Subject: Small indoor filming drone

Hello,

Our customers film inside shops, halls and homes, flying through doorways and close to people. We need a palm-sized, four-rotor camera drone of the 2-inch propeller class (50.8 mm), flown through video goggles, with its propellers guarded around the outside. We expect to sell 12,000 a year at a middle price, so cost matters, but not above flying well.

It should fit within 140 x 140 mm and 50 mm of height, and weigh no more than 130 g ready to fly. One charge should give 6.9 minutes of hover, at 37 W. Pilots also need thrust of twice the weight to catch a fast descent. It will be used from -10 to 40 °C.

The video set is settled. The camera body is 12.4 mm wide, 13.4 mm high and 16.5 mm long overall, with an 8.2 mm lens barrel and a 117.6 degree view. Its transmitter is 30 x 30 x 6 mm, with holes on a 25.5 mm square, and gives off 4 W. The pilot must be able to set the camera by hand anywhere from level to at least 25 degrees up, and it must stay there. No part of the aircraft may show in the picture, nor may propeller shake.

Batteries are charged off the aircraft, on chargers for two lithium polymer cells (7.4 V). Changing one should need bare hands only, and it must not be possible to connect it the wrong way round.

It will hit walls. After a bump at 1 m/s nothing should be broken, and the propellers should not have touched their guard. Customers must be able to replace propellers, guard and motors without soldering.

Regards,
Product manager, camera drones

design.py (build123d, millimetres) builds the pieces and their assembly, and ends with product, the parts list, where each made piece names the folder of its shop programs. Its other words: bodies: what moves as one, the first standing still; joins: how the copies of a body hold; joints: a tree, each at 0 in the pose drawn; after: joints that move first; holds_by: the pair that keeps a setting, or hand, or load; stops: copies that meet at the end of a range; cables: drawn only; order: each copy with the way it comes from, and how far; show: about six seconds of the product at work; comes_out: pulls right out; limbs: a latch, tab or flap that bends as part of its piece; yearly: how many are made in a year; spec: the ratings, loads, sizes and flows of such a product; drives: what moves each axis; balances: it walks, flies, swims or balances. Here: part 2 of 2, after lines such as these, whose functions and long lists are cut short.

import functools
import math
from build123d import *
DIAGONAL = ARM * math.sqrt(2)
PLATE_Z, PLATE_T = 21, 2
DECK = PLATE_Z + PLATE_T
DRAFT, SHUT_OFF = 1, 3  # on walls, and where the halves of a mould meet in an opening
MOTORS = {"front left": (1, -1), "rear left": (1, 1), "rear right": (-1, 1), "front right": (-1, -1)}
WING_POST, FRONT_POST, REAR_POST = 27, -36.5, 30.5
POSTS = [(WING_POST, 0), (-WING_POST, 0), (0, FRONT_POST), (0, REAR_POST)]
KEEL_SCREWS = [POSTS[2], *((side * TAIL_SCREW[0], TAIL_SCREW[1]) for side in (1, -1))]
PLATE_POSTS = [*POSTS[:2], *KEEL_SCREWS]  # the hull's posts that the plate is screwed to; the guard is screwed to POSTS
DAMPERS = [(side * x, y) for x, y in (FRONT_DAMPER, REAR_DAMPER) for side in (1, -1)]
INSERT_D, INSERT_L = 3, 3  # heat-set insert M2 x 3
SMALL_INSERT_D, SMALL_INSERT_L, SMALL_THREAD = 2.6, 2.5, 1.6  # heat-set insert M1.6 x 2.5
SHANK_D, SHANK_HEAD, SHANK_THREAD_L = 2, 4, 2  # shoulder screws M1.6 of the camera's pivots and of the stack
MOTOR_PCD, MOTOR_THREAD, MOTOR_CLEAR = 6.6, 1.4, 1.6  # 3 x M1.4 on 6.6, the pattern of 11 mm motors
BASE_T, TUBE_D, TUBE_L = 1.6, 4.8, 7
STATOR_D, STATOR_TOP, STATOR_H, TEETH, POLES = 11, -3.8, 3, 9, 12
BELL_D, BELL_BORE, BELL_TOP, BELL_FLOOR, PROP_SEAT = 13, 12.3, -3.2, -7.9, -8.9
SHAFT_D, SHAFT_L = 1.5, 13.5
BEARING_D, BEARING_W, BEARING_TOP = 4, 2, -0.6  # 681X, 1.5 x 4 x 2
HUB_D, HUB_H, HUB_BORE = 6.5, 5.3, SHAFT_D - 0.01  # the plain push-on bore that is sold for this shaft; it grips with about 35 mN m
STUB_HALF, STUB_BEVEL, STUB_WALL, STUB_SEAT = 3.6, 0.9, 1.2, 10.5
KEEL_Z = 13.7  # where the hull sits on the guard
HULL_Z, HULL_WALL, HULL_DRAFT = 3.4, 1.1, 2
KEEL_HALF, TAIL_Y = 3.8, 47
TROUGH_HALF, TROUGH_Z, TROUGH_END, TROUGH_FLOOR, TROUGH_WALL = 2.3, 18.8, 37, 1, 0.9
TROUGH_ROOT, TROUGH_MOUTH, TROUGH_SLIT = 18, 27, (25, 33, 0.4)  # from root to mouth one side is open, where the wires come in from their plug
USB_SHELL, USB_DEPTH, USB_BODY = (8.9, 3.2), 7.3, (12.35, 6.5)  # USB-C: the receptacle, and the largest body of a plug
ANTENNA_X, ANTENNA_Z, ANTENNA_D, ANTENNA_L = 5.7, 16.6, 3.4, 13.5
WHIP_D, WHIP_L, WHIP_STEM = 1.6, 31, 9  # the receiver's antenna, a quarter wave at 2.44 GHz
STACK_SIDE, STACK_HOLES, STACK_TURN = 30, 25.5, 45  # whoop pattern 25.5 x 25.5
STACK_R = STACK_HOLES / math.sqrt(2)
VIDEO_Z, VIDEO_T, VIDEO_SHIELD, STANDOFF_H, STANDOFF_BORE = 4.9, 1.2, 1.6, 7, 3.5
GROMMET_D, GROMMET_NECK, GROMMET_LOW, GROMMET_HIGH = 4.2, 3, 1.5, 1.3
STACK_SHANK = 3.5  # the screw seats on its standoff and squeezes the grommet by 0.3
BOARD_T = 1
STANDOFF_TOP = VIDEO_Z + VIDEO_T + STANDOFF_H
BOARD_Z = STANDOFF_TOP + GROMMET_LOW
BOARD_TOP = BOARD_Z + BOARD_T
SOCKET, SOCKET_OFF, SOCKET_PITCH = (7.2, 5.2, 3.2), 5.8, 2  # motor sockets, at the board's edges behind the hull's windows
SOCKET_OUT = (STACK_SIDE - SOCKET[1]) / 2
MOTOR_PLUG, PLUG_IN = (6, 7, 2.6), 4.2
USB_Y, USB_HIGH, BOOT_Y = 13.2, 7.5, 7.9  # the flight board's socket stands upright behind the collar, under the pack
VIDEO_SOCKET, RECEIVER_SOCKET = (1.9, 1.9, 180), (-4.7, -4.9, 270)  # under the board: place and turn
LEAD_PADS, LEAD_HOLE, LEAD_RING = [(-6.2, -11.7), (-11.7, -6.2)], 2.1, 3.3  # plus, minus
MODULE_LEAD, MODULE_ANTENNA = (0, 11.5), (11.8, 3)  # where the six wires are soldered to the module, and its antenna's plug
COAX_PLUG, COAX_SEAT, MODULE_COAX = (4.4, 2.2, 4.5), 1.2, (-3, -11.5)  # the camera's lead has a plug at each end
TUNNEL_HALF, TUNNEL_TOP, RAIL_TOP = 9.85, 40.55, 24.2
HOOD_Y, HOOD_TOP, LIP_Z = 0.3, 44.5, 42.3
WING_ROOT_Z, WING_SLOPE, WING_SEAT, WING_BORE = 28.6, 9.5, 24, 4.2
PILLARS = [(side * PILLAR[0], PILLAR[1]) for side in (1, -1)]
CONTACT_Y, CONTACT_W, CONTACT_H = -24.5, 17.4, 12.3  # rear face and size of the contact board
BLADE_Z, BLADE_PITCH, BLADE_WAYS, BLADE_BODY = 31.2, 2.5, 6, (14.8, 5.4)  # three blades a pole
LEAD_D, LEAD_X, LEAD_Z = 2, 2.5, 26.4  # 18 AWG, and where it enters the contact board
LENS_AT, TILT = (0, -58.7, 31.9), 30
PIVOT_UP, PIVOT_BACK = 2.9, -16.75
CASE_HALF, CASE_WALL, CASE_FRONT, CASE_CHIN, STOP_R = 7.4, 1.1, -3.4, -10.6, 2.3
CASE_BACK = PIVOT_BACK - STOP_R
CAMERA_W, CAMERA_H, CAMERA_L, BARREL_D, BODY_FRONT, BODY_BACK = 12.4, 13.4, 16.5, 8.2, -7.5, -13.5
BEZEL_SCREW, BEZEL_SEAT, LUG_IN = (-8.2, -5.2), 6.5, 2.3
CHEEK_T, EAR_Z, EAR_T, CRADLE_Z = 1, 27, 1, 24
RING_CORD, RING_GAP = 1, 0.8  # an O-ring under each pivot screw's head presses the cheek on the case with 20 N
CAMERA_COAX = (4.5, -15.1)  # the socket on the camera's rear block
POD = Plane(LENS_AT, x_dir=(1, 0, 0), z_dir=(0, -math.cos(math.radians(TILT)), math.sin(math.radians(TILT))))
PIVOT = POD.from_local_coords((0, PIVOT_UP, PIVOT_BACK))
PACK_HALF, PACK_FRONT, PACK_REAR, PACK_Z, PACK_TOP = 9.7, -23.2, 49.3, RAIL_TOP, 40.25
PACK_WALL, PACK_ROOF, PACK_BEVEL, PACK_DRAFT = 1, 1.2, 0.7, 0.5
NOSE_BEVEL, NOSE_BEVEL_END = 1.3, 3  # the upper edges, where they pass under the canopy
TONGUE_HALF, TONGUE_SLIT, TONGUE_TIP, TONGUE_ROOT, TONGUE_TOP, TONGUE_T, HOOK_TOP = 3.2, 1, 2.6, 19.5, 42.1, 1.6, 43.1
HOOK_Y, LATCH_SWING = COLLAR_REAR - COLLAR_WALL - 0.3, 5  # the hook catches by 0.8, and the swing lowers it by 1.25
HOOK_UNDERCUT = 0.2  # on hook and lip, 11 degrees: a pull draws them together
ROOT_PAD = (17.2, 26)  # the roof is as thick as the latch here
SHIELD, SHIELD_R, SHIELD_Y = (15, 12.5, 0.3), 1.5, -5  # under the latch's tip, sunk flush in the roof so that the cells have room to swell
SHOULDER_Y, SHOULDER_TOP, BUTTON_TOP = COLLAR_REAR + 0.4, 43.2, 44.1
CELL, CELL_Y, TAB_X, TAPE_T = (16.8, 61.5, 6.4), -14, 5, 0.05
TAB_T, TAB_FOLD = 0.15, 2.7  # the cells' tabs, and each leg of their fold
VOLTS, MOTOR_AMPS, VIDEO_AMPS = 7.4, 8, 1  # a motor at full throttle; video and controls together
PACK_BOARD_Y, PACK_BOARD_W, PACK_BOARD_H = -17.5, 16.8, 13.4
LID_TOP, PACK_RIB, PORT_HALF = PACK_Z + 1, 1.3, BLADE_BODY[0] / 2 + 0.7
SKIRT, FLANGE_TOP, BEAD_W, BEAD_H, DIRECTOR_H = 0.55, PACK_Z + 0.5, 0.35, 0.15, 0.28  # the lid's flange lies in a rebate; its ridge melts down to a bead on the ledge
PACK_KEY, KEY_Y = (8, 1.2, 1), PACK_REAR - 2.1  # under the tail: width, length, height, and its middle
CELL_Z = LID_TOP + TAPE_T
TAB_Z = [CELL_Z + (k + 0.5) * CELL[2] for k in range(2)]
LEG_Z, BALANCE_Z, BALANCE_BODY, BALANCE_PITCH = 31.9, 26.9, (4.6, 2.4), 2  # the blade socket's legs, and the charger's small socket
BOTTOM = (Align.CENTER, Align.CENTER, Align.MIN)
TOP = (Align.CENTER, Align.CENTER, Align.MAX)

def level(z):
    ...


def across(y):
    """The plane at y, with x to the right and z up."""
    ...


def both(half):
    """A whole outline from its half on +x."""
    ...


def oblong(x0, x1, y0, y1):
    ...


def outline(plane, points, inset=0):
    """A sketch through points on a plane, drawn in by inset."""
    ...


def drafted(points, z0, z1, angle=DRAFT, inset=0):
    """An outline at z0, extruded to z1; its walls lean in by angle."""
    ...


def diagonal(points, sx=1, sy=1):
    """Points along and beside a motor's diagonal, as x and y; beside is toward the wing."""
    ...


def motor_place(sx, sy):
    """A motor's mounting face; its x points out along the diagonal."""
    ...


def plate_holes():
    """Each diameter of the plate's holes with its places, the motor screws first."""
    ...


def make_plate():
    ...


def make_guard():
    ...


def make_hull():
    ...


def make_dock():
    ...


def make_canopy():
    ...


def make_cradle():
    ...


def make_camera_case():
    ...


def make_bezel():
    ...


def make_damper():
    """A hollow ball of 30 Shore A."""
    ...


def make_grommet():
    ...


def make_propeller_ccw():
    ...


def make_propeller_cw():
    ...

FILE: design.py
# ================================================================ pack

def pack_plan():
    return oblong(-PACK_HALF, PACK_HALF, PACK_FRONT, PACK_REAR)


def pack_shoulders(wall=0):
    """The hump beside the latch, or with wall the room under it."""
    with BuildPart() as hump:
        loft([outline(level(PACK_TOP - 0.3 - wall), oblong(-8.3, 8.3, SHOULDER_Y, 18), wall and 0.9),
              outline(level(SHOULDER_TOP - wall), oblong(-4.5, 4.5, SHOULDER_Y + 0.1, 15), wall and 0.9)], ruled=True)
    return hump.part


def pack_window():
    """The opening round the latch, which the core passes through."""
    return drafted(oblong(-TONGUE_HALF - TONGUE_SLIT, TONGUE_HALF + TONGUE_SLIT, TONGUE_TIP - TONGUE_SLIT, TONGUE_ROOT), PACK_TOP - TONGUE_T, HOOD_TOP, SHUT_OFF)


def tongue_underside():
    """The latch's lower face, from its tip to its root."""
    return [(TONGUE_TIP, TONGUE_TOP - TONGUE_T + SHIELD[2]), (SHOULDER_Y + 1.6, TONGUE_TOP - TONGUE_T), (SHOULDER_Y + 1.7, BUTTON_TOP - TONGUE_T), (12.6, BUTTON_TOP - TONGUE_T), (14.1, SHOULDER_TOP - 1.25),
            (ROOT_PAD[0], PACK_TOP - TONGUE_T), (TONGUE_ROOT + 2, PACK_TOP - TONGUE_T)]


def pack_chin():
    """The lead-in under the nose, which shell and lid share."""
    with BuildPart() as chin:
        extrude(outline(Plane.YZ, [(PACK_FRONT - 0.1, PACK_Z), (PACK_FRONT + PACK_WALL, PACK_Z), (PACK_FRONT - 0.1, PACK_Z + PACK_WALL + 0.1)]), PACK_HALF + 1, both=True)
    return chin.part


def pack_room():
    """The inside of the shell, with the rebate for the lid and the recess for the shield; its upper corners are filled under the bevels."""
    with BuildPart() as room:
        add(drafted(pack_plan(), PACK_Z, PACK_TOP - PACK_ROOF, PACK_DRAFT, PACK_WALL))
        chamfer(room.edges().group_by(Axis.Z)[-1].filter_by(Axis.Y), 0.5)
        extrude(outline(Plane.YZ, [(ROOT_PAD[0] + 0.8, PACK_TOP - PACK_ROOF), (TONGUE_ROOT, PACK_TOP - TONGUE_T), (ROOT_PAD[1], PACK_TOP - TONGUE_T), (ROOT_PAD[1] + 1.5, PACK_TOP - PACK_ROOF)]),
                PACK_HALF, both=True, mode=Mode.SUBTRACT)
        add(drafted(lid_plan(0), PACK_Z, FLANGE_TOP + BEAD_H, PACK_DRAFT))
        with BuildSketch(level(PACK_TOP - PACK_ROOF)):
            with Locations((0, SHIELD_Y + SHIELD[1] / 2)):
                RectangleRounded(SHIELD[0] + 0.3, SHIELD[1] + 1, SHIELD_R)
        extrude(amount=SHIELD[2])
    return room.part


def lid_plan(inset):
    return oblong(-PACK_HALF + SKIRT + inset, PACK_HALF - SKIRT - inset, PACK_FRONT + PACK_WALL + inset, PACK_REAR - SKIRT - inset)


def pack_port():
    """The notch in the nose for the blade socket."""
    return drafted(oblong(-PORT_HALF, PORT_HALF, PACK_FRONT - 1, PACK_FRONT + PACK_WALL + 0.8), PACK_Z, BLADE_Z + BLADE_BODY[1] / 2 + 0.2, SHUT_OFF)


@functools.cache
def make_pack_shell():
    ceiling = PACK_TOP - PACK_ROOF
    with BuildPart() as shell:
        add(drafted(pack_plan(), PACK_Z, PACK_TOP, PACK_DRAFT))
        lead_in = [edge for edge in shell.faces().sort_by(Axis.Y)[0].edges() if edge.center().Z > PACK_Z + 1]  # round the nose
        chamfer([*shell.edges().group_by(Axis.Z)[-1].filter_by(Axis.Y), *lead_in], PACK_BEVEL)
        for side in (1, -1):
            loft([outline(across(y), [(side * (PACK_HALF - 0.15 - bevel), PACK_TOP), (side * PACK_HALF, PACK_TOP - 0.15 - bevel), (side * PACK_HALF, PACK_TOP)])
                  for y, bevel in ((PACK_FRONT, NOSE_BEVEL), (NOSE_BEVEL_END - 2, NOSE_BEVEL), (NOSE_BEVEL_END, PACK_BEVEL - 0.1))], ruled=True, mode=Mode.SUBTRACT)
        with BuildSketch(level(PACK_TOP - 0.25)):  # sunk panel at the rear, and the outline of a small one with a dot
            Polygon(*both([(2.1, 37.3), (3.9, 40), (3.9, PACK_REAR + 1)]), align=None)
            with Locations((0, 26.6)):
                RectangleRounded(4.6, 5.4, 0.6)
                RectangleRounded(3.4, 4.2, 0.3, mode=Mode.SUBTRACT)
                Circle(0.5)
        extrude(amount=1, mode=Mode.SUBTRACT)
        add(pack_shoulders())
        add([pack_room(), pack_shoulders(PACK_WALL), pack_window(), pack_port(), pack_chin()], mode=Mode.SUBTRACT)
        with BuildSketch(Plane.YZ):  # latch: hook, ribbed button and root
            Polygon(*tongue_underside(), (TONGUE_ROOT + 0.5, PACK_TOP), (17.9, PACK_TOP), (15, SHOULDER_TOP), (13, BUTTON_TOP), (SHOULDER_Y + 0.2, BUTTON_TOP), (SHOULDER_Y + 0.1, TONGUE_TOP),
                    (HOOK_Y - HOOK_UNDERCUT, TONGUE_TOP), (HOOK_Y, HOOK_TOP), (HOOK_Y - 0.4, HOOK_TOP), (TONGUE_TIP, TONGUE_TOP - 0.4), align=None)
            with Locations((8.8, BUTTON_TOP), (11.6, BUTTON_TOP)):
                Trapezoid(1.4, 0.4, 65, align=(Align.CENTER, Align.MIN))
        extrude(amount=TONGUE_HALF, both=True)
        for side in (1, -1):  # ribs that hold the pack board and seat the lid
            for y in (PACK_BOARD_Y - PACK_RIB - 0.1, PACK_BOARD_Y + BOARD_T + 0.1):
                add(drafted(oblong(side * 7.6, side * (PACK_HALF - 0.5), y, y + PACK_RIB), ceiling + 0.1, LID_TOP, PACK_DRAFT))
            add(drafted(oblong(side * 4, side * (4 + PACK_RIB), PACK_REAR - 1.5, PACK_REAR - 0.4), ceiling + 0.1, LID_TOP, PACK_DRAFT))
    return shell.part


@functools.cache
def pack_lid(ridge, crest):
    """The lid with a ridge of this height and crest along its sides and tail."""
    half, (key_w, key_l, key_h) = PORT_HALF - 0.3, PACK_KEY
    (left, front), _, (right, rear), _ = lid_plan(0.08 + BEAD_W / 2)
    with BuildPart() as lid:
        add(drafted(pack_plan(), PACK_Z, LID_TOP, PACK_DRAFT, PACK_WALL + 0.05))
        add(drafted(lid_plan(0.05), PACK_Z, FLANGE_TOP, PACK_DRAFT))
        with BuildLine(level(FLANGE_TOP)) as rim:
            Polyline((right, front), (right, rear), (left, rear), (left, front))
        section = [(right - BEAD_W / 2, 0), (right + BEAD_W / 2, 0), (right + crest / 2, ridge), (right - crest / 2, ridge)]
        sweep(outline(across(front), [(x, FLANGE_TOP + z) for x, z in section]), rim.line, transition=Transition.RIGHT)
        with BuildPart() as tab:  # shuts the port round the charger's socket
            add(drafted(oblong(-half, half, PACK_FRONT + 0.05, PACK_FRONT + PACK_WALL + 0.6), PACK_Z, BLADE_Z - BLADE_BODY[1] / 2 - 0.15, PACK_DRAFT))
            add(drafted(oblong(-BALANCE_BODY[0] / 2 - 0.3, BALANCE_BODY[0] / 2 + 0.3, PACK_FRONT - 1, PACK_FRONT + 3), BLADE_Z, BALANCE_Z - BALANCE_BODY[1] / 2 - 0.15), mode=Mode.SUBTRACT)
        add(pack_chin(), mode=Mode.SUBTRACT)
        add(drafted(oblong(-key_w / 2, key_w / 2, KEY_Y - key_l / 2, KEY_Y + key_l / 2), PACK_Z, PACK_Z - key_h))  # tail first, this key meets the dock's rails
        with Locations(*((side * 2.5, PACK_REAR - 6, PACK_Z) for side in (1, -1))):  # breather holes
            Hole(0.6)
    return lid.part


def make_pack_lid():
    """As welded."""
    return pack_lid(BEAD_H, BEAD_W - 0.05)


@functools.cache
def make_bulkhead():
    """Takes the cells' ends over their whole face; two ribs bear on the pack board and part the tabs from the socket's legs."""
    middle = LID_TOP + PACK_BOARD_H / 2
    with BuildPart() as wall:
        add(small_board(PACK_BOARD_W, PACK_BOARD_H))
        for z in (LEG_Z - 1.6, LEG_Z + 1.6):
            add(drafted(oblong(-7.3, 7.3, z - middle - 0.5, z - middle + 0.5), BOARD_T, BOARD_T + PACK_RIB))
        with BuildSketch():
            with Locations(*((side * TAB_X, z - middle) for side in (1, -1) for z in TAB_Z)):
                SlotOverall(4.8, 1.1)
        extrude(amount=BOARD_T, mode=Mode.SUBTRACT)
    return wall.part


def make_latch_shield():
    """Stops the latch's tip above the cells."""
    with BuildPart() as shield:
        with BuildSketch():
            RectangleRounded(*SHIELD[:2], SHIELD_R)
        extrude(amount=SHIELD[2])
    return shield.part


# ================================================================ boards

@functools.cache
def make_flight_board():
    with BuildPart() as board:
        with BuildSketch():
            RectangleRounded(STACK_SIDE, STACK_SIDE, 1.5)
            with GridLocations(STACK_HOLES, STACK_HOLES, 2, 2):
                Circle(GROMMET_NECK / 2, mode=Mode.SUBTRACT)
        extrude(amount=BOARD_T)
    return board.part


def small_board(wide, high):
    with BuildPart() as board:
        with BuildSketch():
            RectangleRounded(wide, high, 0.5)
        extrude(amount=BOARD_T)
    return board.part


def make_contact_board():
    return small_board(CONTACT_W, CONTACT_H)


def make_pack_board():
    return small_board(PACK_BOARD_W, PACK_BOARD_H)


# ================================================================ bought units

def make_motor_base():
    with BuildPart() as base:
        with BuildSketch():
            Circle(TUBE_D / 2 + 0.3)
            with PolarLocations(MOTOR_PCD / 4, 3):
                SlotCenterToCenter(MOTOR_PCD / 2, 2.5)
            with PolarLocations(MOTOR_PCD / 2, 3):
                Circle(MOTOR_THREAD / 2, mode=Mode.SUBTRACT)
        extrude(amount=-BASE_T)
        Cylinder(TUBE_D / 2, TUBE_L, align=TOP)
        CounterBoreHole(BEARING_D / 2 - 0.4, BEARING_D / 2, BEARING_W - BEARING_TOP)
        with Locations((0, 0, -TUBE_L)):
            Cylinder(BEARING_D / 2, BEARING_W, align=BOTTOM, mode=Mode.SUBTRACT)
    return base.part


def make_motor_stator():
    with BuildPart() as stator:
        with BuildSketch(level(STATOR_TOP)):
            Circle(STATOR_D / 2)
            Circle(STATOR_D / 2 - 0.4, mode=Mode.SUBTRACT)
            with PolarLocations(STATOR_D / 2, TEETH, 180 / TEETH):
                Rectangle(2, 0.8, mode=Mode.SUBTRACT)
            with PolarLocations(4, TEETH):
                Rectangle(2.4, 0.9)
            Circle(3)
            Circle(TUBE_D / 2, mode=Mode.SUBTRACT)
        extrude(amount=-STATOR_H)
    return stator.part


def make_motor_winding():
    with BuildPart() as coil:
        with BuildSketch(Plane.YZ.offset(3.1)):
            with Locations((0, STATOR_TOP - STATOR_H / 2)):
                SlotOverall(STATOR_H + 1.7, 2.1, rotation=90)
                Rectangle(0.9, STATOR_H, mode=Mode.SUBTRACT)
        extrude(amount=1.85)
    with BuildPart() as winding:
        with PolarLocations(0, TEETH):
            add(coil.part)
        with BuildSketch(level(STATOR_TOP + 0.1)):  # the wires that pass from coil to coil
            Circle(3.4)
            Circle(2.7, mode=Mode.SUBTRACT)
        extrude(amount=0.5)
    return winding.part


def make_motor_bearing():
    with BuildPart() as bearing:
        Cylinder(BEARING_D / 2, BEARING_W, align=TOP)
        Hole(SHAFT_D / 2 + 0.01)
    return bearing.part


def make_motor_bell():
    with BuildPart() as bell:
        with BuildSketch(Plane.XZ):
            Polygon((SHAFT_D / 2, -TUBE_L - 0.05), (1.1, -TUBE_L - 0.05), (1.6, BELL_FLOOR), (BELL_BORE / 2, BELL_FLOOR), (BELL_BORE / 2, BELL_TOP), (BELL_D / 2, BELL_TOP), (BELL_D / 2, BELL_FLOOR - 0.2),
                    (BELL_D / 2 - 1.2, BELL_FLOOR - 0.7), (HUB_D / 2, PROP_SEAT), (SHAFT_D / 2, PROP_SEAT), align=None)
        revolve(axis=Axis.Z)
        with BuildSketch(level(BELL_FLOOR)):  # air windows between six spokes
            with PolarLocations(4.5, 6):
                RectangleRounded(2.2, 3, 0.6)
        extrude(amount=-2, mode=Mode.SUBTRACT)
    return bell.part


def make_motor_magnets():
    with BuildPart() as magnets:
        with BuildSketch(level(STATOR_TOP + 0.2)):
            Circle(BELL_BORE / 2)
            Circle(STATOR_D / 2 + 0.12, mode=Mode.SUBTRACT)
            with PolarLocations(STATOR_D / 2, POLES):
                Rectangle(1.1, 0.5, mode=Mode.SUBTRACT)
        extrude(amount=-STATOR_H - 0.4)
    return magnets.part


def make_motor_shaft():
    with BuildPart() as shaft:
        Cylinder(SHAFT_D / 2, SHAFT_L, align=TOP)
        chamfer(shaft.edges().group_by(Axis.Z)[0], 0.25)
        with Locations((0, 0, BEARING_TOP + 0.05)):  # the clip above the upper bearing
            Cylinder(1.25, 0.25, align=BOTTOM)
    return shaft.part


def make_camera():
    with BuildPart() as camera:
        with Locations((0, 0, BODY_FRONT)):
            Cylinder(BARREL_D / 2, -BODY_FRONT - 0.3, align=BOTTOM)
            Box(CAMERA_W, CAMERA_H, BODY_FRONT - BODY_BACK, align=TOP)
        with Locations((0, 1, BODY_BACK)):
            Box(6, 7, CAMERA_L + BODY_BACK, align=TOP)
        with Locations((0, *CAMERA_COAX)):
            Box(COAX_PLUG[0], 2 * COAX_SEAT, COAX_PLUG[1], mode=Mode.SUBTRACT)
        with Locations((0, 0, -0.3)):
            Cone(2.9, BARREL_D / 2 - 0.6, 0.5, align=TOP, mode=Mode.SUBTRACT)
    return camera.part


def make_lens():
    with BuildPart() as lens:
        with BuildSketch(Plane.XZ):
            with BuildLine():
                Polyline((2.85, -0.8), (0, -0.8), (0, -0.1))
                TangentArc((0, -0.1), (2.85, -0.8), tangent=(1, 0))
            make_face()
        revolve(axis=Axis.Z)
    return lens.part


def make_video_module():  # 30 x 30 x 6
    with BuildPart() as module:
        with BuildSketch():
            RectangleRounded(STACK_SIDE, STACK_SIDE, 2)
            with GridLocations(STACK_HOLES, STACK_HOLES, 2, 2):
                Circle(1, mode=Mode.SUBTRACT)
        extrude(amount=VIDEO_T)
        with BuildSketch(level(VIDEO_T)) as shield:
            Rectangle(19, 19)
            chamfer(shield.vertices(), 1.5)
            with Locations(MODULE_COAX):  # the camera's socket
                Rectangle(COAX_PLUG[0] + 1, COAX_PLUG[1] + 1)
            with Locations(MODULE_ANTENNA):
                Rectangle(3, 3)
        extrude(amount=VIDEO_SHIELD)
        with Locations((*MODULE_COAX, VIDEO_T + VIDEO_SHIELD)):
            Box(*COAX_PLUG[:2], COAX_SEAT, align=TOP, mode=Mode.SUBTRACT)
        with Locations(Location((0, STACK_SIDE / 2 - USB_DEPTH, -USB_SHELL[1] / 2), (-90, 0, 0))):
            add(usb_receptacle(USB_DEPTH))
    return module.part


def make_receiver():
    with BuildPart() as receiver:
        Box(10, 10, 1.5, align=BOTTOM)
        with Locations((0, 0, 1.5)):
            Box(6, 6, 1.5, align=BOTTOM)
    return receiver.part


def make_antenna():
    with BuildPart() as antenna:
        Cylinder(ANTENNA_D / 2, ANTENNA_L, align=BOTTOM)
        fillet(antenna.edges().group_by(Axis.Z)[-1], 1.2)
        chamfer(antenna.edges().group_by(Axis.Z)[0], 0.3)
    return antenna.part


def make_whip():
    """A stem like the video antenna's, and from its end the radiator in a stiff sleeve."""
    with BuildPart() as whip:
        Cylinder(ANTENNA_D / 2, WHIP_STEM, align=BOTTOM)
        chamfer(whip.edges().filter_by(GeomType.CIRCLE), 0.3)
        with Locations(Location((0, 0, WHIP_STEM - WHIP_D), (0, -90, 0))):
            Cylinder(WHIP_D / 2, WHIP_L + ANTENNA_D / 2, align=BOTTOM)
    return whip.part


def make_coax_plug():
    with BuildPart() as body:
        Box(COAX_PLUG[0] + 0.02, *COAX_PLUG[1:], align=BOTTOM)
        chamfer(body.edges().group_by(Axis.Z)[0], 0.3)
    return body.part


def make_standoff():
    with BuildPart() as standoff:
        with BuildSketch():
            RegularPolygon(1.6, 6, major_radius=False)
        extrude(amount=STANDOFF_H)
        Cylinder(SMALL_THREAD / 2, VIDEO_T + SHANK_THREAD_L, align=TOP)
        with Locations((0, 0, STANDOFF_H)):
            Hole(SMALL_THREAD / 2, STANDOFF_BORE)
    return standoff.part


def make_tilt_ring():  # O-ring 2 x 1
    with BuildPart() as ring:
        Torus((SHANK_D + RING_CORD) / 2, RING_CORD / 2)
    return ring.part


def socket(wide, long, high, pocket, floor):
    """A board socket whose mouth looks to +y."""
    with BuildPart() as body:
        Box(wide, long, high, align=BOTTOM)
        with Locations((0, (long - pocket[1]) / 2, floor)):
            Box(*pocket, align=BOTTOM, mode=Mode.SUBTRACT)
    return body.part


def plug(wide, long, high):
    """A lead's plug, a little wider than its socket; its nose is at y = 0."""
    with BuildPart() as body:
        Box(wide + 0.02, long, high, align=(Align.CENTER, Align.MIN, Align.MIN))
        chamfer(body.edges().group_by(Axis.Y)[0].filter_by(Axis.Z), 0.3)
    return body.part


def usb_receptacle(long):  # USB-C; its mouth looks to +z
    with BuildPart() as usb:
        with BuildSketch():
            SlotOverall(*USB_SHELL)
        extrude(amount=long)
        with BuildSketch(level(long)):
            SlotOverall(8.3, 2.6)
            Rectangle(6.7, 0.7, mode=Mode.SUBTRACT)
        extrude(amount=-6.2, mode=Mode.SUBTRACT)
    return usb.part


def make_blade_plug():  # without its solder legs
    with BuildPart() as body:
        Box(*BLADE_BODY, 1.2, align=BOTTOM)
        with GridLocations(BLADE_PITCH, 1, BLADE_WAYS, 1):
            Box(0.5, 3, 5.8, align=BOTTOM)
    return body.part


def make_blade_socket():  # without its solder legs and lead-ins
    high = PACK_BOARD_Y - PACK_FRONT - 0.2
    with BuildPart() as body:
        Box(*BLADE_BODY, high, align=BOTTOM)
        with Locations((0, 0, high)):
            with GridLocations(BLADE_PITCH, 1, BLADE_WAYS, 1):
                Box(0.48, 3.6, 4.8, align=TOP, mode=Mode.SUBTRACT)  # the contacts pinch the blades
    return body.part


def make_balance_socket():  # without its solder legs
    high = PACK_BOARD_Y - PACK_FRONT - 0.2
    with BuildPart() as body:
        Box(*BALANCE_BODY, high, align=BOTTOM)
        with Locations((0, 0, high)):
            with GridLocations(BALANCE_PITCH, 1, 2, 1):
                CounterSinkHole(0.3, 0.6, 4, 90)
    return body.part


def make_capacitor():
    with BuildPart() as can:
        Cylinder(3.15, 7.7, align=BOTTOM)
        fillet(can.edges().group_by(Axis.Z)[-1], 0.4)
    return can.part


def slab(wide, long, high, edge=0):
    with BuildPart() as body:
        Box(wide, long, high, align=(Align.CENTER, Align.MIN, Align.MIN))
        if edge:
            fillet(body.edges().filter_by(Axis.Y), edge)
    return body.part


def sleeve(d, bore, long):
    with BuildPart() as body:
        Cylinder(d / 2, long, align=TOP)
        Hole(bore / 2)
    return body.part


def button_screw(d, long, head, high, key):
    with BuildPart() as screw:
        with BuildSketch(Plane.XZ):
            with BuildLine():
                Polyline((key * 0.7, high), (0, high), (0, -long), (d / 2 - 0.2, -long), (d / 2, 0.2 - long), (d / 2, 0), (head / 2, 0), (head / 2, high * 0.25))
                RadiusArc((head / 2, high * 0.25), (key * 0.7, high), -head * 0.55)
            make_face()
        revolve(axis=Axis.Z)
        with BuildSketch(level(high)):
            RegularPolygon(key / 2, 6, major_radius=False)
        extrude(amount=-0.7 * high, mode=Mode.SUBTRACT)
    return screw.part


def shoulder_screw(shank):
    """Its origin lies under the head; the shoulder seats at the end of the shank."""
    tip = -shank - SHANK_THREAD_L
    with BuildPart() as screw:
        with BuildSketch(Plane.XZ):
            Polygon((0, tip), (SMALL_THREAD / 2 - 0.2, tip), (SMALL_THREAD / 2, tip + 0.2), (SMALL_THREAD / 2, -shank), (SHANK_D / 2, -shank), (SHANK_D / 2, 0),
                    (SHANK_HEAD / 2, 0), (SHANK_HEAD / 2, 0.4), (SHANK_HEAD / 2 - 0.7, 0.8), (0, 0.8), align=None)
        revolve(axis=Axis.Z)
        with BuildSketch(level(0.8)):
            RegularPolygon(0.65, 6, major_radius=False)
        extrude(amount=-0.9, mode=Mode.SUBTRACT)
    return screw.part


def tapping_screw(d, long):
    head, high = 1.9 * d, 0.83 * d
    with BuildPart() as screw:
        with BuildSketch(Plane.XZ):
            Polygon((0, -long), (0.1 * d, -long), (d / 2, 0.8 * d - long), (d / 2, 0), (head / 2, 0), (head / 2, 0.58 * high), (0.34 * head, high), (0, high), align=None)
        revolve(axis=Axis.Z)
        with Locations((0, 0, high)):
            for turn in (0, 90):
                Box(d, 0.22 * d, 0.6 * high, rotation=(0, 0, turn), align=TOP, mode=Mode.SUBTRACT)
    return screw.part


# ================================================================ places

STACK = Location((0, 0, BOARD_Z), (0, 0, STACK_TURN))
VIDEO = Location((0, 0, VIDEO_Z), (0, 0, STACK_TURN))
STACK_SCREWS = [(STACK_R, 0), (0, STACK_R), (-STACK_R, 0), (0, -STACK_R)]
MOTOR_SOCKETS = [(SOCKET_OFF, -SOCKET_OUT, 180), (SOCKET_OUT, -SOCKET_OFF, 270), (-SOCKET_OFF, SOCKET_OUT, 0), (-SOCKET_OUT, SOCKET_OFF, 90)]  # on the board: place and turn
MOTOR_SOCKET_AT = [STACK * Location((u, v, BOARD_T), (0, 0, turn)) for u, v, turn in MOTOR_SOCKETS]
VIDEO_SOCKET_AT, RECEIVER_SOCKET_AT = (STACK * Pos(u, v) * Rot(0, 0, turn) * Rot(0, 180, 0) for u, v, turn in (VIDEO_SOCKET, RECEIVER_SOCKET))
COAX_AT = [VIDEO * Pos(*MODULE_COAX, VIDEO_T + VIDEO_SHIELD - COAX_SEAT), POD.location * Location((0, CAMERA_COAX[0] - COAX_SEAT, CAMERA_COAX[1]), (-90, 0, 0))]
CONTACT_AT = Location((0, CONTACT_Y, RAIL_TOP + CONTACT_H / 2), (90, 0, 0))
PACK_BOARD_AT = Location((0, PACK_BOARD_Y + BOARD_T, LID_TOP + PACK_BOARD_H / 2), (90, 0, 0))
CAPACITOR_Z, RECEIVER_Y, FOAM_Y = 33, 39.6, ROOT_PAD[1] + 2
PIVOT_AT = [POD.location * Location((side * CASE_HALF, PIVOT_UP, PIVOT_BACK), (0, side * 90, 0)) for side in (1, -1)]
MOTOR_AT = [motor_place(*m) for m in MOTORS.values()]

if __name__ == "__main__":
    pod = POD.location
    base, stator, winding, bearing = make_motor_base(), make_motor_stator(), make_motor_winding(), make_motor_bearing()
    bell, magnets, shaft = make_motor_bell(), make_motor_magnets(), make_motor_shaft()
    frame_screw, motor_screw = button_screw(2, 6, 3.5, 1.1, 1.3), button_screw(MOTOR_THREAD, 3.5, 2.5, 0.7, 0.9)
    tilt_screw, stack_screw, canopy_screw, bezel_screw = shoulder_screw(CHEEK_T + RING_GAP), shoulder_screw(STACK_SHANK), tapping_screw(1.7, 18), tapping_screw(1.2, 4)
    keel_screw, tilt_ring, standoff, coax_plug = button_screw(2, 5, 4, 0.6, 1.3), make_tilt_ring(), make_standoff(), make_coax_plug()
    insert, small_insert, cell = sleeve(INSERT_D, 2, INSERT_L), sleeve(SMALL_INSERT_D, SMALL_THREAD, SMALL_INSERT_L), slab(*CELL, 1)
    motor_socket, motor_plug = socket(*SOCKET, (MOTOR_PLUG[0], PLUG_IN, MOTOR_PLUG[2]), 0.3), plug(*MOTOR_PLUG)
    assembly = Compound(children=[
        Pos(0, 0, PLATE_Z) * make_plate(),  # Main plate-1
        Location() * make_guard(),  # Guard-1
        Location() * make_hull(),  # Hull-1
        Location() * make_dock(),  # Dock-1
        Location() * make_canopy(),  # Canopy-1
        Location() * make_cradle(),  # Cradle-1
        *[Pos(x, y, DECK) * make_damper() for x, y in DAMPERS],  # Damper
        pod * make_camera_case(),  # Camera case-1
        pod * make_bezel(),  # Bezel-1
        pod * make_camera(),  # Camera-1
        pod * make_lens(),  # Camera lens-1
        pod * Pos(0, -0.5, CASE_BACK + CASE_WALL) * slab(5, 4, -CAMERA_L - CASE_BACK - CASE_WALL),  # Camera pad-1
        *[at * coax_plug for at in COAX_AT],  # Camera plug

        *[at * small_insert for at in PIVOT_AT],  # Small insert
        *[at * Pos(0, 0, CHEEK_T + RING_GAP / 2) * tilt_ring for at in PIVOT_AT],  # Tilt friction ring
        *[at * Pos(0, 0, CHEEK_T + RING_GAP) * tilt_screw for at in PIVOT_AT],  # Tilt screw
        *[pod * Location((s * BEZEL_SEAT, *BEZEL_SCREW), (0, s * 90, 0)) * bezel_screw for s in (1, -1)],  # Bezel screw
        *[at * base for at in MOTOR_AT],  # Motor base
        *[at * stator for at in MOTOR_AT],  # Motor stator
        *[at * winding for at in MOTOR_AT],  # Motor winding
        *[at * Pos(0, 0, z) * bearing for at in MOTOR_AT for z in (BEARING_TOP, BEARING_W - TUBE_L)],  # Motor bearing
        *[at * bell for at in MOTOR_AT],  # Motor bell
        *[at * magnets for at in MOTOR_AT],  # Motor magnets
        *[at * shaft for at in MOTOR_AT],  # Motor shaft
        *[at * Location((0, 0, PROP_SEAT), (0, 0, 15)) * make_propeller_ccw() for at in MOTOR_AT[0::2]],  # Propeller CCW
        *[at * Location((0, 0, PROP_SEAT), (0, 0, 20)) * make_propeller_cw() for at in MOTOR_AT[1::2]],  # Propeller CW
        *[Pos(x, y, DECK) * motor_screw for x, y in plate_holes()[0][1]],  # Motor screw, thread lock
        *[Pos(x, y, PLATE_Z) * insert for x, y in PLATE_POSTS],  # Insert
        *[Location((x, y, KEEL_Z), (180, 0, 0)) * insert for x, y in POSTS],  # Insert
        *[Pos(x, y, WING_SEAT) * frame_screw for x, y in POSTS[:2]],  # Frame screw
        *[Pos(x, y, DECK) * keel_screw for x, y in KEEL_SCREWS],  # Keel screw
        *[Location((x, y, STUB_SEAT), (180, 0, 0)) * frame_screw for x, y in POSTS],  # Guard screw
        *[Location((x, y, PLATE_Z), (180, 0, 0)) * canopy_screw for x, y in PILLARS],  # Canopy screw
        VIDEO * make_video_module(),  # Video module-1
        *[Pos(x, y, VIDEO_Z) * small_insert for x, y in STACK_SCREWS],  # Small insert
        *[Pos(x, y, VIDEO_Z + VIDEO_T) * standoff for x, y in STACK_SCREWS],  # Standoff
        *[Pos(x, y, BOARD_Z) * make_grommet() for x, y in STACK_SCREWS],  # Grommet
        *[Pos(x, y, STANDOFF_TOP + STACK_SHANK) * stack_screw for x, y in STACK_SCREWS],  # Stack screw
        STACK * make_flight_board(),  # Flight board-1
        *[at * motor_socket for at in MOTOR_SOCKET_AT],  # Motor socket
        *[at * Pos(0, SOCKET[1] / 2 - PLUG_IN, 0.3) * motor_plug for at in MOTOR_SOCKET_AT],  # Motor plug
        Pos(0, USB_Y, BOARD_TOP) * usb_receptacle(USB_HIGH),  # USB socket-1
        VIDEO_SOCKET_AT * socket(8, 4.2, 2.9, (7, 3, 1.9), 0.5),  # Video socket-1
        VIDEO_SOCKET_AT * Pos(0, -0.9, 0.5) * plug(7, 4.2, 1.9),  # Video plug-1
        RECEIVER_SOCKET_AT * socket(6, 4.2, 2.9, (5, 3, 1.9), 0.5),  # Receiver socket-1
        RECEIVER_SOCKET_AT * Pos(0, -0.9, 0.5) * plug(5, 4.2, 1.9),  # Receiver plug-1
        Pos(0, RECEIVER_Y, KEEL_Z + HULL_WALL) * make_receiver(),  # Receiver-1
        Location((ANTENNA_X, TAIL_Y - 2, ANTENNA_Z), (-90, 0, 0)) * make_antenna(),  # Video antenna-1
        Location((-ANTENNA_X, TAIL_Y - 2, ANTENNA_Z), (-90, 0, 0)) * make_whip(),  # Receiver antenna-1
        CONTACT_AT * make_contact_board(),  # Contact board-1
        Location((0, CONTACT_Y, BLADE_Z), (-90, 0, 0)) * make_blade_plug(),  # Blade plug-1
        Location((0, CONTACT_Y - BOARD_T, CAPACITOR_Z), (90, 0, 0)) * make_capacitor(),  # Capacitor-1
        Location() * make_pack_shell(),  # Pack shell-1
        Location() * make_pack_lid(),  # Pack lid-1
        PACK_BOARD_AT * make_pack_board(),  # Pack board-1
        Location((0, PACK_BOARD_Y, BLADE_Z), (90, 0, 0)) * make_blade_socket(),  # Blade socket-1
        Location((0, PACK_BOARD_Y, BALANCE_Z), (90, 0, 0)) * make_balance_socket(),  # Balance socket-1
        Pos(0, BOARD_T + PACK_RIB + 0.1, 0) * PACK_BOARD_AT * make_bulkhead(),  # Bulkhead-1
        Pos(0, SHIELD_Y + SHIELD[1] / 2, PACK_TOP - PACK_ROOF) * make_latch_shield(),  # Latch shield-1
        *[Pos(0, CELL_Y, CELL_Z + k * CELL[2]) * cell for k in range(2)],  # Cell
        Pos(0, CELL_Y + 4, LID_TOP) * slab(14, 50, TAPE_T),  # Cell tape-1
        Pos(0, FOAM_Y, CELL_Z + 2 * CELL[2]) * slab(14, 18, PACK_TOP - PACK_ROOF - CELL_Z - 2 * CELL[2]),  # Foam pad-1
    ])


# ================================================================ product

def copies(name, *numbers):
    return [f"{name}-{n}" for n in numbers]


def four(name):
    return copies(name, 1, 2, 3, 4)


def made(folder, material, finish, **more):
    return {"folder": folder, "material": material, "finish": finish, **more}


def bought(name, material, finish, grams, **more):
    return {"bought": name, "material": material, "finish": finish, "grams": grams, **more}


def thread(male, d, pitch, long, x=0, y=0, z=0):
    return {"male": male, "d": d, "pitch": pitch, "from": [x, y, z], "to": [x, y, z - long]}


def bought_shoulder_screw(shank, grams):
    return bought(f"low head socket shoulder screw M1.6, shoulder 2 x {shank:g}, with nylon locking patch", "steel", "steel", grams, threads=[thread(True, SMALL_THREAD, 0.35, SHANK_THREAD_L, z=-shank)])


def point(at, x, y, z):
    return [round(v, 2) for v in (at * Pos(x, y, z)).position]


def way(at, x, y, z):
    return point(Rot(*at.orientation), x, y, z)


def cable(d, finish, *stops, on="frame"):
    return {"d": d, "finish": finish, "through": [list(stop) if len(stop) == 3 else [on, *stop] for stop in stops]}


def motor_lead(sx, sy, k):
    """One of three wires, 24 AWG in PTFE: from the plug up into the open side of the trough, and along it to the winding."""
    rear, low, high, lane = SOCKET_OUT + SOCKET[1] / 2 - PLUG_IN + MOTOR_PLUG[1], BOARD_TOP + SOCKET[2] / 2, TROUGH_Z + TROUGH_FLOOR + 0.55, 0.93 * k
    rows = [((rear, SOCKET_OFF + k * SOCKET_PITCH, low), (1, 0, 0.1)), ((rear + 3.8 + 0.6 * k, 5 + 1.3 * k, (low + high) / 2), (1, -0.5, 0.9)), ((TROUGH_MOUTH - 3 + 0.9 * k, 2.9 + 0.35 * k, high), (1, -1, 0.1)),
            ((TROUGH_MOUTH + 1.5, lane, high), (1, 0, 0)), ((TROUGH_END - 0.3, lane, high), (1, 0, 0)), ((DIAGONAL - 3.9, 1.3 * k, PLATE_Z + STATOR_TOP + 0.85), (0.6, 0, -1))]
    placed = lambda along, beside, z: [*(round(v, 2) for v in diagonal([(along, beside)], sx, sy)[0]), round(z, 2)]
    return cable(0.9, "black rubber", *((placed(*p), placed(*d)) for p, d in rows))


def supply_lead(side, finish):
    """18 AWG; its bend under the plate is the slack that lets the contact board be lifted out of its slot."""
    hole = point(STACK, *LEAD_PADS[side < 0], BOARD_T)
    return cable(LEAD_D, finish, ([side * LEAD_X, CONTACT_Y - BOARD_T, LEAD_Z], [-side * 0.1, -1, 0]), ([side * 1.9, -29.5, 25], [-side * 0.15, -1, -0.9]), ([side * 1.6, -31.2, PLATE_Z], DOWN),
                 ([side * 1.6, -29.9, 17.7], [0, 1, -1]), ([side * 1.6, -26.5, 16.3], BACK), ([side * 2, -22, 18.8], [side * 0.3, 1, 1.3]),
                 ([side * 3.2, -17.6, PLATE_Z + 0.5], [side * 0.2, 1, 0]), ([side * 3.8, -13.9, 19.6], [side * 0.1, 1, -1.3]), (hole, DOWN))


def video_lead(pin, colour):
    """The wire from the module to one of the socket's six pins, with a loop that lets the flight board be plugged in before it is set down."""
    k = len(VIDEO_WIRES) - pin
    start, end = (point(VIDEO_SOCKET_AT, k - 2.5, 3.3, 1.45), way(VIDEO_SOCKET_AT, 0, 1, 0)), point(VIDEO, MODULE_LEAD[0] + k - 2.5, MODULE_LEAD[1], VIDEO_T)
    middle = [round(a + 2.2 * b, 2) for a, b in zip(start[0][:2], start[1])]
    return cable(0.6, f"{colour} rubber", start, ([*middle, VIDEO_Z + 5.5 + 0.1 * k], DOWN), ([*end[:2], end[2] + 3], [round((b - a) / 8, 2) for a, b in zip(middle, end)] + [-0.5]), (end, DOWN))


def receiver_lead(pin, colour):
    """The wire from one of the socket's four pins; they go round the video socket under the flight board and pass the rear post one above another."""
    k = len(RECEIVER_WIRES) - pin
    z, out = 18.8 - 0.6 * k, way(RECEIVER_SOCKET_AT, 0, 1, 0)
    return cable(0.5, f"{colour} rubber", (point(RECEIVER_SOCKET_AT, k - 1.5, 3.3, 1.45), out), (point(RECEIVER_SOCKET_AT, k - 1.5, 11.5, 1.8), out),
                 ([3, 11, z - 6.2], [-1, 0.7, 0]), ([-3.4, 17, z - 6], [0, 1, 0.1]), ([-2.3, 22.5, z - 2.2], [0.1, 0.7, 1]),
                 ([-2.4, 26.5, z], [-0.2, 1, 0.1]), ([-3.7, REAR_POST, z], BACK), ([-2.6 - 0.6 * k, RECEIVER_Y - 4, KEEL_Z + HULL_WALL + 1.7], [0, 1, -0.5]))


def cell_tab(x, z):
    """A strip 4 wide, long enough to be soldered with the board 6 mm off the bulkhead; it is then folded in a Z between the two, away from the socket's legs."""
    out, pad = math.copysign(1, z - LEG_Z), PACK_BOARD_Y + BOARD_T
    at = lambda off, aside: [x, round(pad + off * PACK_RIB, 2), round(z + out * aside * TAB_FOLD, 2)]
    return cable(TAB_T, "nickel", ([x, CELL_Y, z], FORE), (at(1.3, 0), FORE), (at(0.95, 0.2), [0, 0, out]), (at(0.95, 0.9), [0, 0, out]), (at(0.5, 0.9), [0, 0, -out]),
                 (at(0.5, 0), [0, 0, -out]), (at(0.06, 0), [0, 0, out]), (at(0.06, 1), [0, 0, out]), on="pack")


MOTOR = "brushless outrunner motor 1103, 14000 KV, 7.4 V, 8 A, shaft 1.5"
FRAME_SCREW = "button head socket screw M2 x 6 with nylon locking patch"
CAMERA = "FPV camera, 1/2 inch CMOS, 117.6 degrees, with a socket for its coaxial lead"
PROPELLER = "propeller 2020, three blades, bore 1.5, {}"
MOTOR_CONNECTOR = "wire-to-board {}, keyed, side entry, 3 way, 2 mm pitch, 1 mm round contacts, 9 A"
VIDEO_WIRES = ("red", "black", "white", "grey", "brown", "yellow")  # from pin 1: VBAT, ground, serial out, serial in, signal ground, SBUS
RECEIVER_WIRES = ("black", "red", "white", "yellow")  # from pin 1: ground, 5 V, serial out, serial in
BLACK, GREY = "#1e1e20 plastic", "#2c2c2f plastic"
PROPELLERS = ["Propeller CCW-1", "Propeller CW-1", "Propeller CCW-2", "Propeller CW-2"]
ROTORS = {f"{name} rotor": [f"Motor bell-{k}", f"Motor magnets-{k}", f"Motor shaft-{k}", PROPELLERS[k - 1]] for k, name in enumerate(MOTORS, 1)}
MOTOR_PARTS = [[*(f"Motor {part}-{k}" for part in ("base", "stator", "winding", "bell", "magnets", "shaft")), *copies("Motor bearing", 2 * k - 1, 2 * k)] for k in range(1, 5)]
STACK_INSERTS = copies("Small insert", 3, 4, 5, 6)
UP, DOWN, BACK, FORE = [0, 0, 1], [0, 0, -1], [0, 1, 0], [0, -1, 0]
LOOK = way(POD.location, 0, 0, 1)
SPIN = lambda turns: {name: turns * 360 * (-1) ** k for k, name in enumerate(ROTORS)}


def put(names, source, travel):
    return {"put": names if isinstance(names, list) else [names], "from": source, "travel": travel}


product = {
    "name": "Defender 20 Lite FPV cinewhoop quadcopter",
    "yearly": 12000,
    "pieces": {
        "Main plate": made("main_plate", "aluminium 7075-T6", "black anodised"),
        "Guard": made("guard", "PA6", GREY),  # unfilled, so that the rings give way in a crash and spring back
        "Hull": made("hull", "PC-ABS", BLACK),
        "Dock": made("dock", "PA6-GF30", GREY),
        "Canopy": made("canopy", "PC-ABS", BLACK),
        "Cradle": made("cradle", "PA6", GREY),
        "Camera case": made("camera_case", "PC-ABS", GREY),
        "Bezel": made("bezel", "PC-ABS", GREY),
        "Damper": made("damper", "silicone", "#38383a rubber"),
        "Grommet": made("grommet", "silicone", "grey rubber"),
        "Propeller CCW": bought(PROPELLER.format("anticlockwise"), "PC", "#8a8a90 clear", 0.45),
        "Propeller CW": bought(PROPELLER.format("clockwise"), "PC", "#8a8a90 clear", 0.45),
        "Pack shell": made("pack_shell", "PC-ABS V0", BLACK),
        "Pack lid": made("pack_lid", "PC-ABS V0", BLACK),
        "Bulkhead": made("bulkhead", "PC-ABS V0", BLACK),
        "Latch shield": made("latch_shield", "PC", BLACK),
        "Flight board": made("flight_board", "FR4", "black"),
        "Contact board": made("contact_board", "FR4", "black"),
        "Pack board": made("pack_board", "FR4", "black"),
        "Motor base": bought(MOTOR, "aluminium 7075", "black anodised", 0.3, threads=[thread(False, MOTOR_THREAD, 0.3, BASE_T, *point(Rot(0, 0, 120 * k), MOTOR_PCD / 2, 0, 0)[:2]) for k in range(3)]),
        "Motor stator": bought(MOTOR, "electrical steel", "dark grey paint", 0.85),
        "Motor winding": bought(MOTOR, "copper", "copper", 0.75),
        "Motor bearing": bought(MOTOR, "bearing steel", "steel", 0.12),
        "Motor bell": bought(MOTOR, "aluminium and steel", "black anodised", 0.75),
        "Motor magnets": bought(MOTOR, "neodymium", "nickel", 0.43),
        "Motor shaft": bought(MOTOR, "hardened stainless steel", "steel", 0.19),
        "Camera": bought(CAMERA, "plastic and glass", "black plastic", 3),
        "Camera lens": bought(CAMERA, "glass", "#0c1622 plastic", 0.1),
        "Video module": bought("digital video transmitter module 30 x 30 x 6, 3.7 to 13.2 V, 4 W, with six-way lead", "circuit board in shields", "aluminium", 5.1),
        "Receiver": bought("2.4 GHz control receiver module, 5 V, 0.2 W", "circuit board", "black plastic", 0.5),
        "Video antenna": bought("sleeve dipole antenna 5.8 GHz with coaxial lead", "plastic", "black plastic", 0.7),
        "Receiver antenna": bought("quarter-wave whip antenna 2.4 GHz, 31 mm, angled, with coaxial lead", "plastic", "black plastic", 0.4),
        "Camera plug": bought("micro-coaxial lead's plug, keyed", "nylon", "black plastic", 0.05),
        "Motor socket": bought(MOTOR_CONNECTOR.format("socket"), "nylon", "white plastic", 0.13),
        "Motor plug": bought(MOTOR_CONNECTOR.format("plug"), "nylon", "white plastic", 0.15),
        "Video socket": bought("JST SH socket, 6 way, 1 A", "nylon", "white plastic", 0.12),
        "Video plug": bought("JST SH plug, keyed, 6 way, 1 A", "nylon", "white plastic", 0.06),
        "Receiver socket": bought("JST SH socket, 4 way, 1 A", "nylon", "white plastic", 0.09),
        "Receiver plug": bought("JST SH plug, keyed, 4 way, 1 A", "nylon", "white plastic", 0.04),
        "USB socket": bought("USB-C receptacle, upright, 16 pins", "stainless steel", "steel", 0.5),
        "Blade plug": bought("blade battery plug, 6 way, 2.5 mm pitch, 15 A a blade", "copper alloy in nylon", "gold", 0.7),
        "Blade socket": bought("blade battery socket, 6 way, 2.5 mm pitch, 15 A a blade", "copper alloy in nylon", "black plastic", 1),
        "Balance socket": bought("socket strip, 2 way, 2 mm pitch, 1 A", "copper alloy in nylon", "black plastic", 0.1),
        "Capacitor": bought("polymer capacitor 220 uF 16 V, 6.3 x 7.7", "aluminium", "aluminium", 0.45),
        "Cell": bought("lithium polymer pouch cell 641762, 3.7 V, 600 mAh, 95C", "cell in aluminium foil", "aluminium", 15),
        "Foam pad": bought("self-adhesive foam pad 14 x 18 x 1.5", "foam", "black foam", 0.04),  # squeezed to 1; room for the cells to swell
        "Cell tape": bought("double-sided acrylic tape 14 x 50 x 0.05", "acrylic adhesive", "grey plastic", 0.12),
        "Camera pad": bought("self-adhesive foam pad 5 x 4 x 2", "foam", "black foam", 0.01),  # squeezed to 1.45
        "Standoff": bought("hexagon standoff M1.6 x 7, male and female, 3.2 across flats", "aluminium", "aluminium", 0.16,
                           threads=[thread(True, SMALL_THREAD, 0.35, VIDEO_T + SHANK_THREAD_L), thread(False, SMALL_THREAD, 0.35, STANDOFF_BORE, z=STANDOFF_H)]),
        "Small insert": {"bought": "INSERT M1.6x2.5"},
        "Insert": {"bought": "INSERT M2x3"},
        "Frame screw": bought(FRAME_SCREW, "steel", "steel", 0.2, threads=[thread(True, 2, 0.4, 6)]),
        "Guard screw": bought(FRAME_SCREW, "steel", "steel", 0.2, threads=[thread(True, 2, 0.4, 6)]),
        "Keel screw": bought("wafer head screw M2 x 5 with nylon locking patch", "steel", "steel", 0.15, threads=[thread(True, 2, 0.4, 5)]),  # the pack passes over its low head
        "Motor screw, thread lock": bought("button head socket screw M1.4 x 3.5", "steel", "steel", 0.06, threads=[thread(True, MOTOR_THREAD, 0.3, 3.5)]),
        "Tilt screw": bought_shoulder_screw(CHEEK_T + RING_GAP, 0.13),
        "Tilt friction ring": {"bought": "ORING 2x1"},  # NBR, 90 Shore A
        "Canopy screw": {"bought": "TAPPING 1.7x18"},
        "Stack screw": bought_shoulder_screw(STACK_SHANK, 0.17),
        "Bezel screw": {"bought": "TAPPING 1.2x4"},
    },
    "bodies": {
        "frame": ["Main plate-1"],
        **ROTORS,
        "camera": ["Camera case-1", "Bezel-1", "Camera-1", "Camera lens-1", "Camera pad-1", "Camera plug-2", *(name for part in ("Small insert", "Tilt screw", "Tilt friction ring", "Bezel screw") for name in copies(part, 1, 2))],
        "pack": ["Pack shell-1", "Pack lid-1", "Pack board-1", "Blade socket-1", "Balance socket-1", "Bulkhead-1", "Latch shield-1", *copies("Cell", 1, 2), "Cell tape-1", "Foam pad-1"],
    },
    "joins": [
        *([insert, "Hull-1", "press"] for insert in (*copies("Insert", *range(1, 10)), *STACK_INSERTS)),  # knurled and set hot
        *([insert, "Camera case-1", "press"] for insert in copies("Small insert", 1, 2)),
        *([damper, host, "snap"] for damper in four("Damper") for host in ("Main plate-1", "Cradle-1")),
        *([grommet, "Flight board-1", "snap"] for grommet in four("Grommet")),
        ["Bezel-1", "Camera case-1", "snap"],
        *([prop, f"Motor shaft-{k}", "press"] for k, prop in enumerate(PROPELLERS, 1)),  # thrust presses each hub onto its bell
        *([part, "Flight board-1", "solder"] for part in (*four("Motor socket"), "USB socket-1", "Video socket-1", "Receiver socket-1")),
        *([*pair, "press"] for pair in zip(four("Motor plug"), four("Motor socket"))),  # these and the next plugs hold by their housings' detents
        ["Video plug-1", "Video socket-1", "press"], ["Receiver plug-1", "Receiver socket-1", "press"], ["Camera plug-1", "Video module-1", "press"], ["Camera plug-2", "Camera-1", "press"],
        ["Receiver-1", "Hull-1", "glue"], ["Video antenna-1", "Hull-1", "glue"], ["Receiver antenna-1", "Hull-1", "glue"],  # the receiver is taped
        ["Blade plug-1", "Contact board-1", "solder"], ["Capacitor-1", "Contact board-1", "solder"], ["Blade socket-1", "Pack board-1", "solder"], ["Balance socket-1", "Pack board-1", "solder"],
        ["Cell-1", "Cell-2", "glue"], ["Foam pad-1", "Cell-2", "glue"], ["Camera pad-1", "Camera case-1", "glue"], ["Latch shield-1", "Pack shell-1", "glue"],  # adhesive tape
        ["Cell tape-1", "Cell-1", "glue"], ["Cell tape-1", "Pack lid-1", "glue"],
        ["Pack lid-1", "Pack shell-1", "weld"],  # ultrasonic, along the rebate
    ],
    "joints": [
        *({"name": name, "type": "hinge", "on": "frame", "moves": name, "at": point(at, 0, 0, STATOR_TOP), "axis": UP} for name, at in zip(ROTORS, MOTOR_AT)),
        # from 30 degrees up, where the bezel comes under the canopy's brow, down to level; the two O-rings keep it with about 65 mN m; flight asks 2, a landing 40
        {"name": "camera tilt", "type": "hinge", "on": "frame", "moves": "camera", "at": list(PIVOT), "axis": [-1, 0, 0], "range": [-TILT, 0], "holds_by": ["Tilt friction ring-1", "Cradle-1"]},
        # the hump on the pack lets it in one way up only, and the key under its tail only nose first
        {"name": "pack slide", "type": "slide", "on": "frame", "moves": "pack", "at": [0, 0, RAIL_TOP], "axis": BACK, "range": [0, 32], "comes_out": True, "after": {"latch": LATCH_SWING}, "holds_by": ["Pack shell-1", "Dock-1"]},
    ],
    "limbs": [{"name": "latch", "of": "Pack shell-1", "box": [[-TONGUE_HALF - 0.4, TONGUE_TIP - 0.4, PACK_TOP - TONGUE_T - 0.3], [TONGUE_HALF + 0.4, TONGUE_ROOT - 0.3, HOOD_TOP + 0.5]],
               "at": [0, TONGUE_ROOT - 0.3, PACK_TOP - TONGUE_T / 2], "axis": [1, 0, 0], "range": [0, LATCH_SWING]}],
    "stops": [{"joint": "camera tilt", "at": end, "between": ["Camera case-1", "Cradle-1"]} for end in (-TILT, 0)]
             + [{"joint": "pack slide", "at": 0, "between": ["Pack shell-1", "Dock-1"]}, {"joint": "latch", "at": LATCH_SWING, "between": ["latch", "Latch shield-1"]}],
    # 0.68 mN m an ampere: 4 A lasting in the propeller's wash, 8 A peak; hover at 30,000 rpm takes 1.3 mN m, three times the weight at 52,000 takes 4; 60,000 in fast flight
    "drives": [{"joint": name, "by": [f"Motor stator-{k}", f"Motor bell-{k}"], "rated": 0.0027, "peak": 0.0054, "speed": 360000, "brake": False} for k, name in enumerate(ROTORS, 1)],
    "balances": True,
    # Rails: VBAT 7.4 V, 5 A in hover, 33 A with all motors at their peak: two cells -> pack board (40 A fuse) -> blade socket and plug (three 15 A blades a pole)
    #          -> contact board (220 uF) -> two 18 AWG leads -> shunt on the flight board. Pushing the pack home switches on; pulling it cuts all power.
    #          Nothing but the fuse opens the pack in flight: the flight board measures its voltage and warns the pilot.
    #          The pack is charged on an adapter of its own, which is not part of the aircraft and reads cell tap and thermistor at the balance socket.
    #        5 V, 1 A, from VBAT or USB: receiver and the 3.3 V regulator.   3.3 V, 0.5 A: processor, gyro and the controllers' processors.
    # Each motor: three half bridges of 12 A N-channel transistors, each with a bootstrap gate driver fed from VBAT; timed by back EMF.
    #          Its 8 A peak is 6.5 A rms in each 9 A contact of its plug and each 24 AWG wire in the trough under its strut.
    # Video module: VBAT and a serial line by the six-way lead; the camera and the antenna hang on it by coaxial leads.
    # Receiver: 5 V and a serial line by the four-way lead; its antenna by a coaxial lead. Disarming or loss of link stops the motors.
    "cables": [
        *(motor_lead(*m, k) for m in MOTORS.values() for k in (-1, 0, 1)),
        supply_lead(1, "red rubber"), supply_lead(-1, "black rubber"),
        *(video_lead(pin, colour) for pin, colour in enumerate(VIDEO_WIRES, 1)),
        cable(1.1, "black rubber", ("camera", point(COAX_AT[1], 0, COAX_PLUG[1] / 2, COAX_PLUG[2] - 0.8), way(COAX_AT[1], 0, 1, 0)), ([0, -36.2, 28.6], [0, 1, -0.3]), ([0, -31.7, 24], [0, 0.2, -1]),
              ([0, -30.6, 18], [0, 0.4, -1]), ([0, -25.5, 15.5], [0, 1, -0.1]), ([1.4, -21.6, 13.4], [0.5, 0.7, -0.7]), ([3.4, -18, 10.4], [0.3, 1, -0.3]),
              (point(COAX_AT[0], -COAX_PLUG[0] / 2, 0, COAX_PLUG[2] - 0.8), way(COAX_AT[0], 1, 0, 0))),
        cable(1.1, "black rubber", (point(VIDEO, MODULE_ANTENNA[0], MODULE_ANTENNA[1] + 1.5, VIDEO_T + 1), [-0.5, 1, 0.2]), ([3.4, 18, 10.4], [-0.3, 1, 0.3]), ([2.2, 22.6, 14], [-0.1, 0.7, 0.8]), ([2.5, 26, 17], [0.3, 1, 0.4]),
              ([3.7, REAR_POST, 17.8], [0.15, 1, 0]), ([4, 38, 17.3], [0, 1, -0.1]), ([4.6, 42, 17.1], [0.45, 1, -0.1]), ([ANTENNA_X, TAIL_Y - 2, ANTENNA_Z], BACK)),
        *(receiver_lead(pin, colour) for pin, colour in enumerate(RECEIVER_WIRES, 1)),
        cable(0.8, "black rubber", ([-3.5, RECEIVER_Y - 1, ANTENNA_Z + 0.3], [-0.3, 1, 0]), ([-4.7, 42, ANTENNA_Z + 0.3], [-0.45, 1, 0]), ([-ANTENNA_X, TAIL_Y - 2, ANTENNA_Z], BACK)),
        *(cell_tab(side * TAB_X, z) for side in (1, -1) for z in TAB_Z),
    ],
    "order": [
        put("Hull-1", UP, 30),
        put([*copies("Insert", 1, 2, 3, 4, 5), *STACK_INSERTS], UP, 20),
        put(copies("Insert", 6, 7, 8, 9), DOWN, 10),
        put(["Video antenna-1", "Receiver antenna-1"], BACK, 10),
        put("Receiver-1", UP, 15),
        put("Video module-1", UP, 25),
        put(four("Standoff"), UP, 25),
        put("Camera plug-1", UP, 20),  # the lead's other end waits in the front keel
        {"group": "flight", "steps": [  # on the bench the two supply leads are soldered to it and to the contact board, which then hangs on them
            put("Flight board-1", UP, 10), put([*four("Motor socket"), "USB socket-1"], UP, 10), put(["Video socket-1", "Receiver socket-1"], DOWN, 10), put(four("Grommet"), DOWN, 10),
            put("Video plug-1", way(VIDEO_SOCKET_AT, 0, 1, 0), 3.2), put("Receiver plug-1", way(RECEIVER_SOCKET_AT, 0, 1, 0), 3.2)]},
        put("@flight", UP, 20),
        put(four("Stack screw"), UP, 25),
        {"group": "plate", "steps": [put("Main plate-1", UP, 10), put(four("Damper"), UP, 15)]},
        put("@plate", UP, 30),  # the contact board and the camera's lead come up through its front window
        put(copies("Keel screw", 1, 2, 3), UP, 15),
        *(step for k, parts in enumerate(MOTOR_PARTS) for step in (
            put(parts, DOWN, 25), put(copies("Motor screw, thread lock", *range(3 * k + 1, 3 * k + 4)), UP, 10), put(f"Motor plug-{k + 1}", way(MOTOR_SOCKET_AT[k], 0, 1, 0), 10))),
        {"group": "pod", "steps": [
            put("Camera case-1", UP, 10), put("Small insert-1", [1, 0, 0], 8), put("Small insert-2", [-1, 0, 0], 8), put("Camera pad-1", LOOK, 20), put(["Camera-1", "Camera lens-1"], LOOK, 20),
            put("Bezel-1", LOOK, 12), put("Bezel screw-1", [1, 0, 0], 8), put("Bezel screw-2", [-1, 0, 0], 8), put("Cradle-1", BACK, 30),
            *(step for k, side in ((1, 1), (2, -1)) for step in (
                {"group": f"pivot {k}", "steps": [put(f"Tilt screw-{k}", UP, 5), put(f"Tilt friction ring-{k}", [-side, 0, 0], 5)]}, put(f"@pivot {k}", [side, 0, 0], 12)))]},
        put("@pod", UP, 30),
        put("Camera plug-2", way(COAX_AT[1], 0, 0, 1), 10),
        put("Dock-1", UP, 30),
        put(copies("Frame screw", 1, 2), UP, 15),
        {"group": "contacts", "steps": [put("Contact board-1", UP, 10), put("Blade plug-1", BACK, 10), put("Capacitor-1", FORE, 10)]},
        put("@contacts", UP, 20),
        put("Canopy-1", UP, 25),
        put(copies("Canopy screw", 1, 2), DOWN, 25),
        put("Guard-1", DOWN, 25),
        put(four("Guard screw"), DOWN, 15),
        put(PROPELLERS, DOWN, 15),
        {"group": "pack", "steps": [
            put("Pack shell-1", UP, 10), put("Latch shield-1", DOWN, 20),
            {"group": "cells", "steps": [put("Cell-1", UP, 10), put("Cell-2", UP, 10), put("Foam pad-1", UP, 10), put("Cell tape-1", DOWN, 10)]},
            {"group": "terminal", "steps": [put("Pack board-1", UP, 10), put(["Blade socket-1", "Balance socket-1"], FORE, 10), put("Bulkhead-1", BACK, 10)]},
            put("@terminal", DOWN, 20), put("@cells", DOWN, 20),  # the tabs are first led through the bulkhead, soldered to the board and folded, and all go in together
            put("Pack lid-1", DOWN, 10)]},
        put("@pack", BACK, 75),
    ],
    "show": [
        {"move": {"latch": LATCH_SWING}, "seconds": 0.3}, {"move": {"pack slide": 24}, "seconds": 0.7}, {"move": {"pack slide": 0}, "seconds": 0.7}, {"move": {"latch": 0}, "seconds": 0.2},
        {"move": {"camera tilt": -TILT, **SPIN(1)}, "seconds": 1}, {"move": {"camera tilt": 0, **SPIN(3)}, "seconds": 1, "steady": True}, {"move": SPIN(10), "seconds": 2.5, "steady": True},
    ],
    "spec": {"size": [125, 125, 44.5], "grams": 108, "volts": VOLTS, "watts": 37, "run_hours": 0.115, "celsius": [-10, 40]},
}
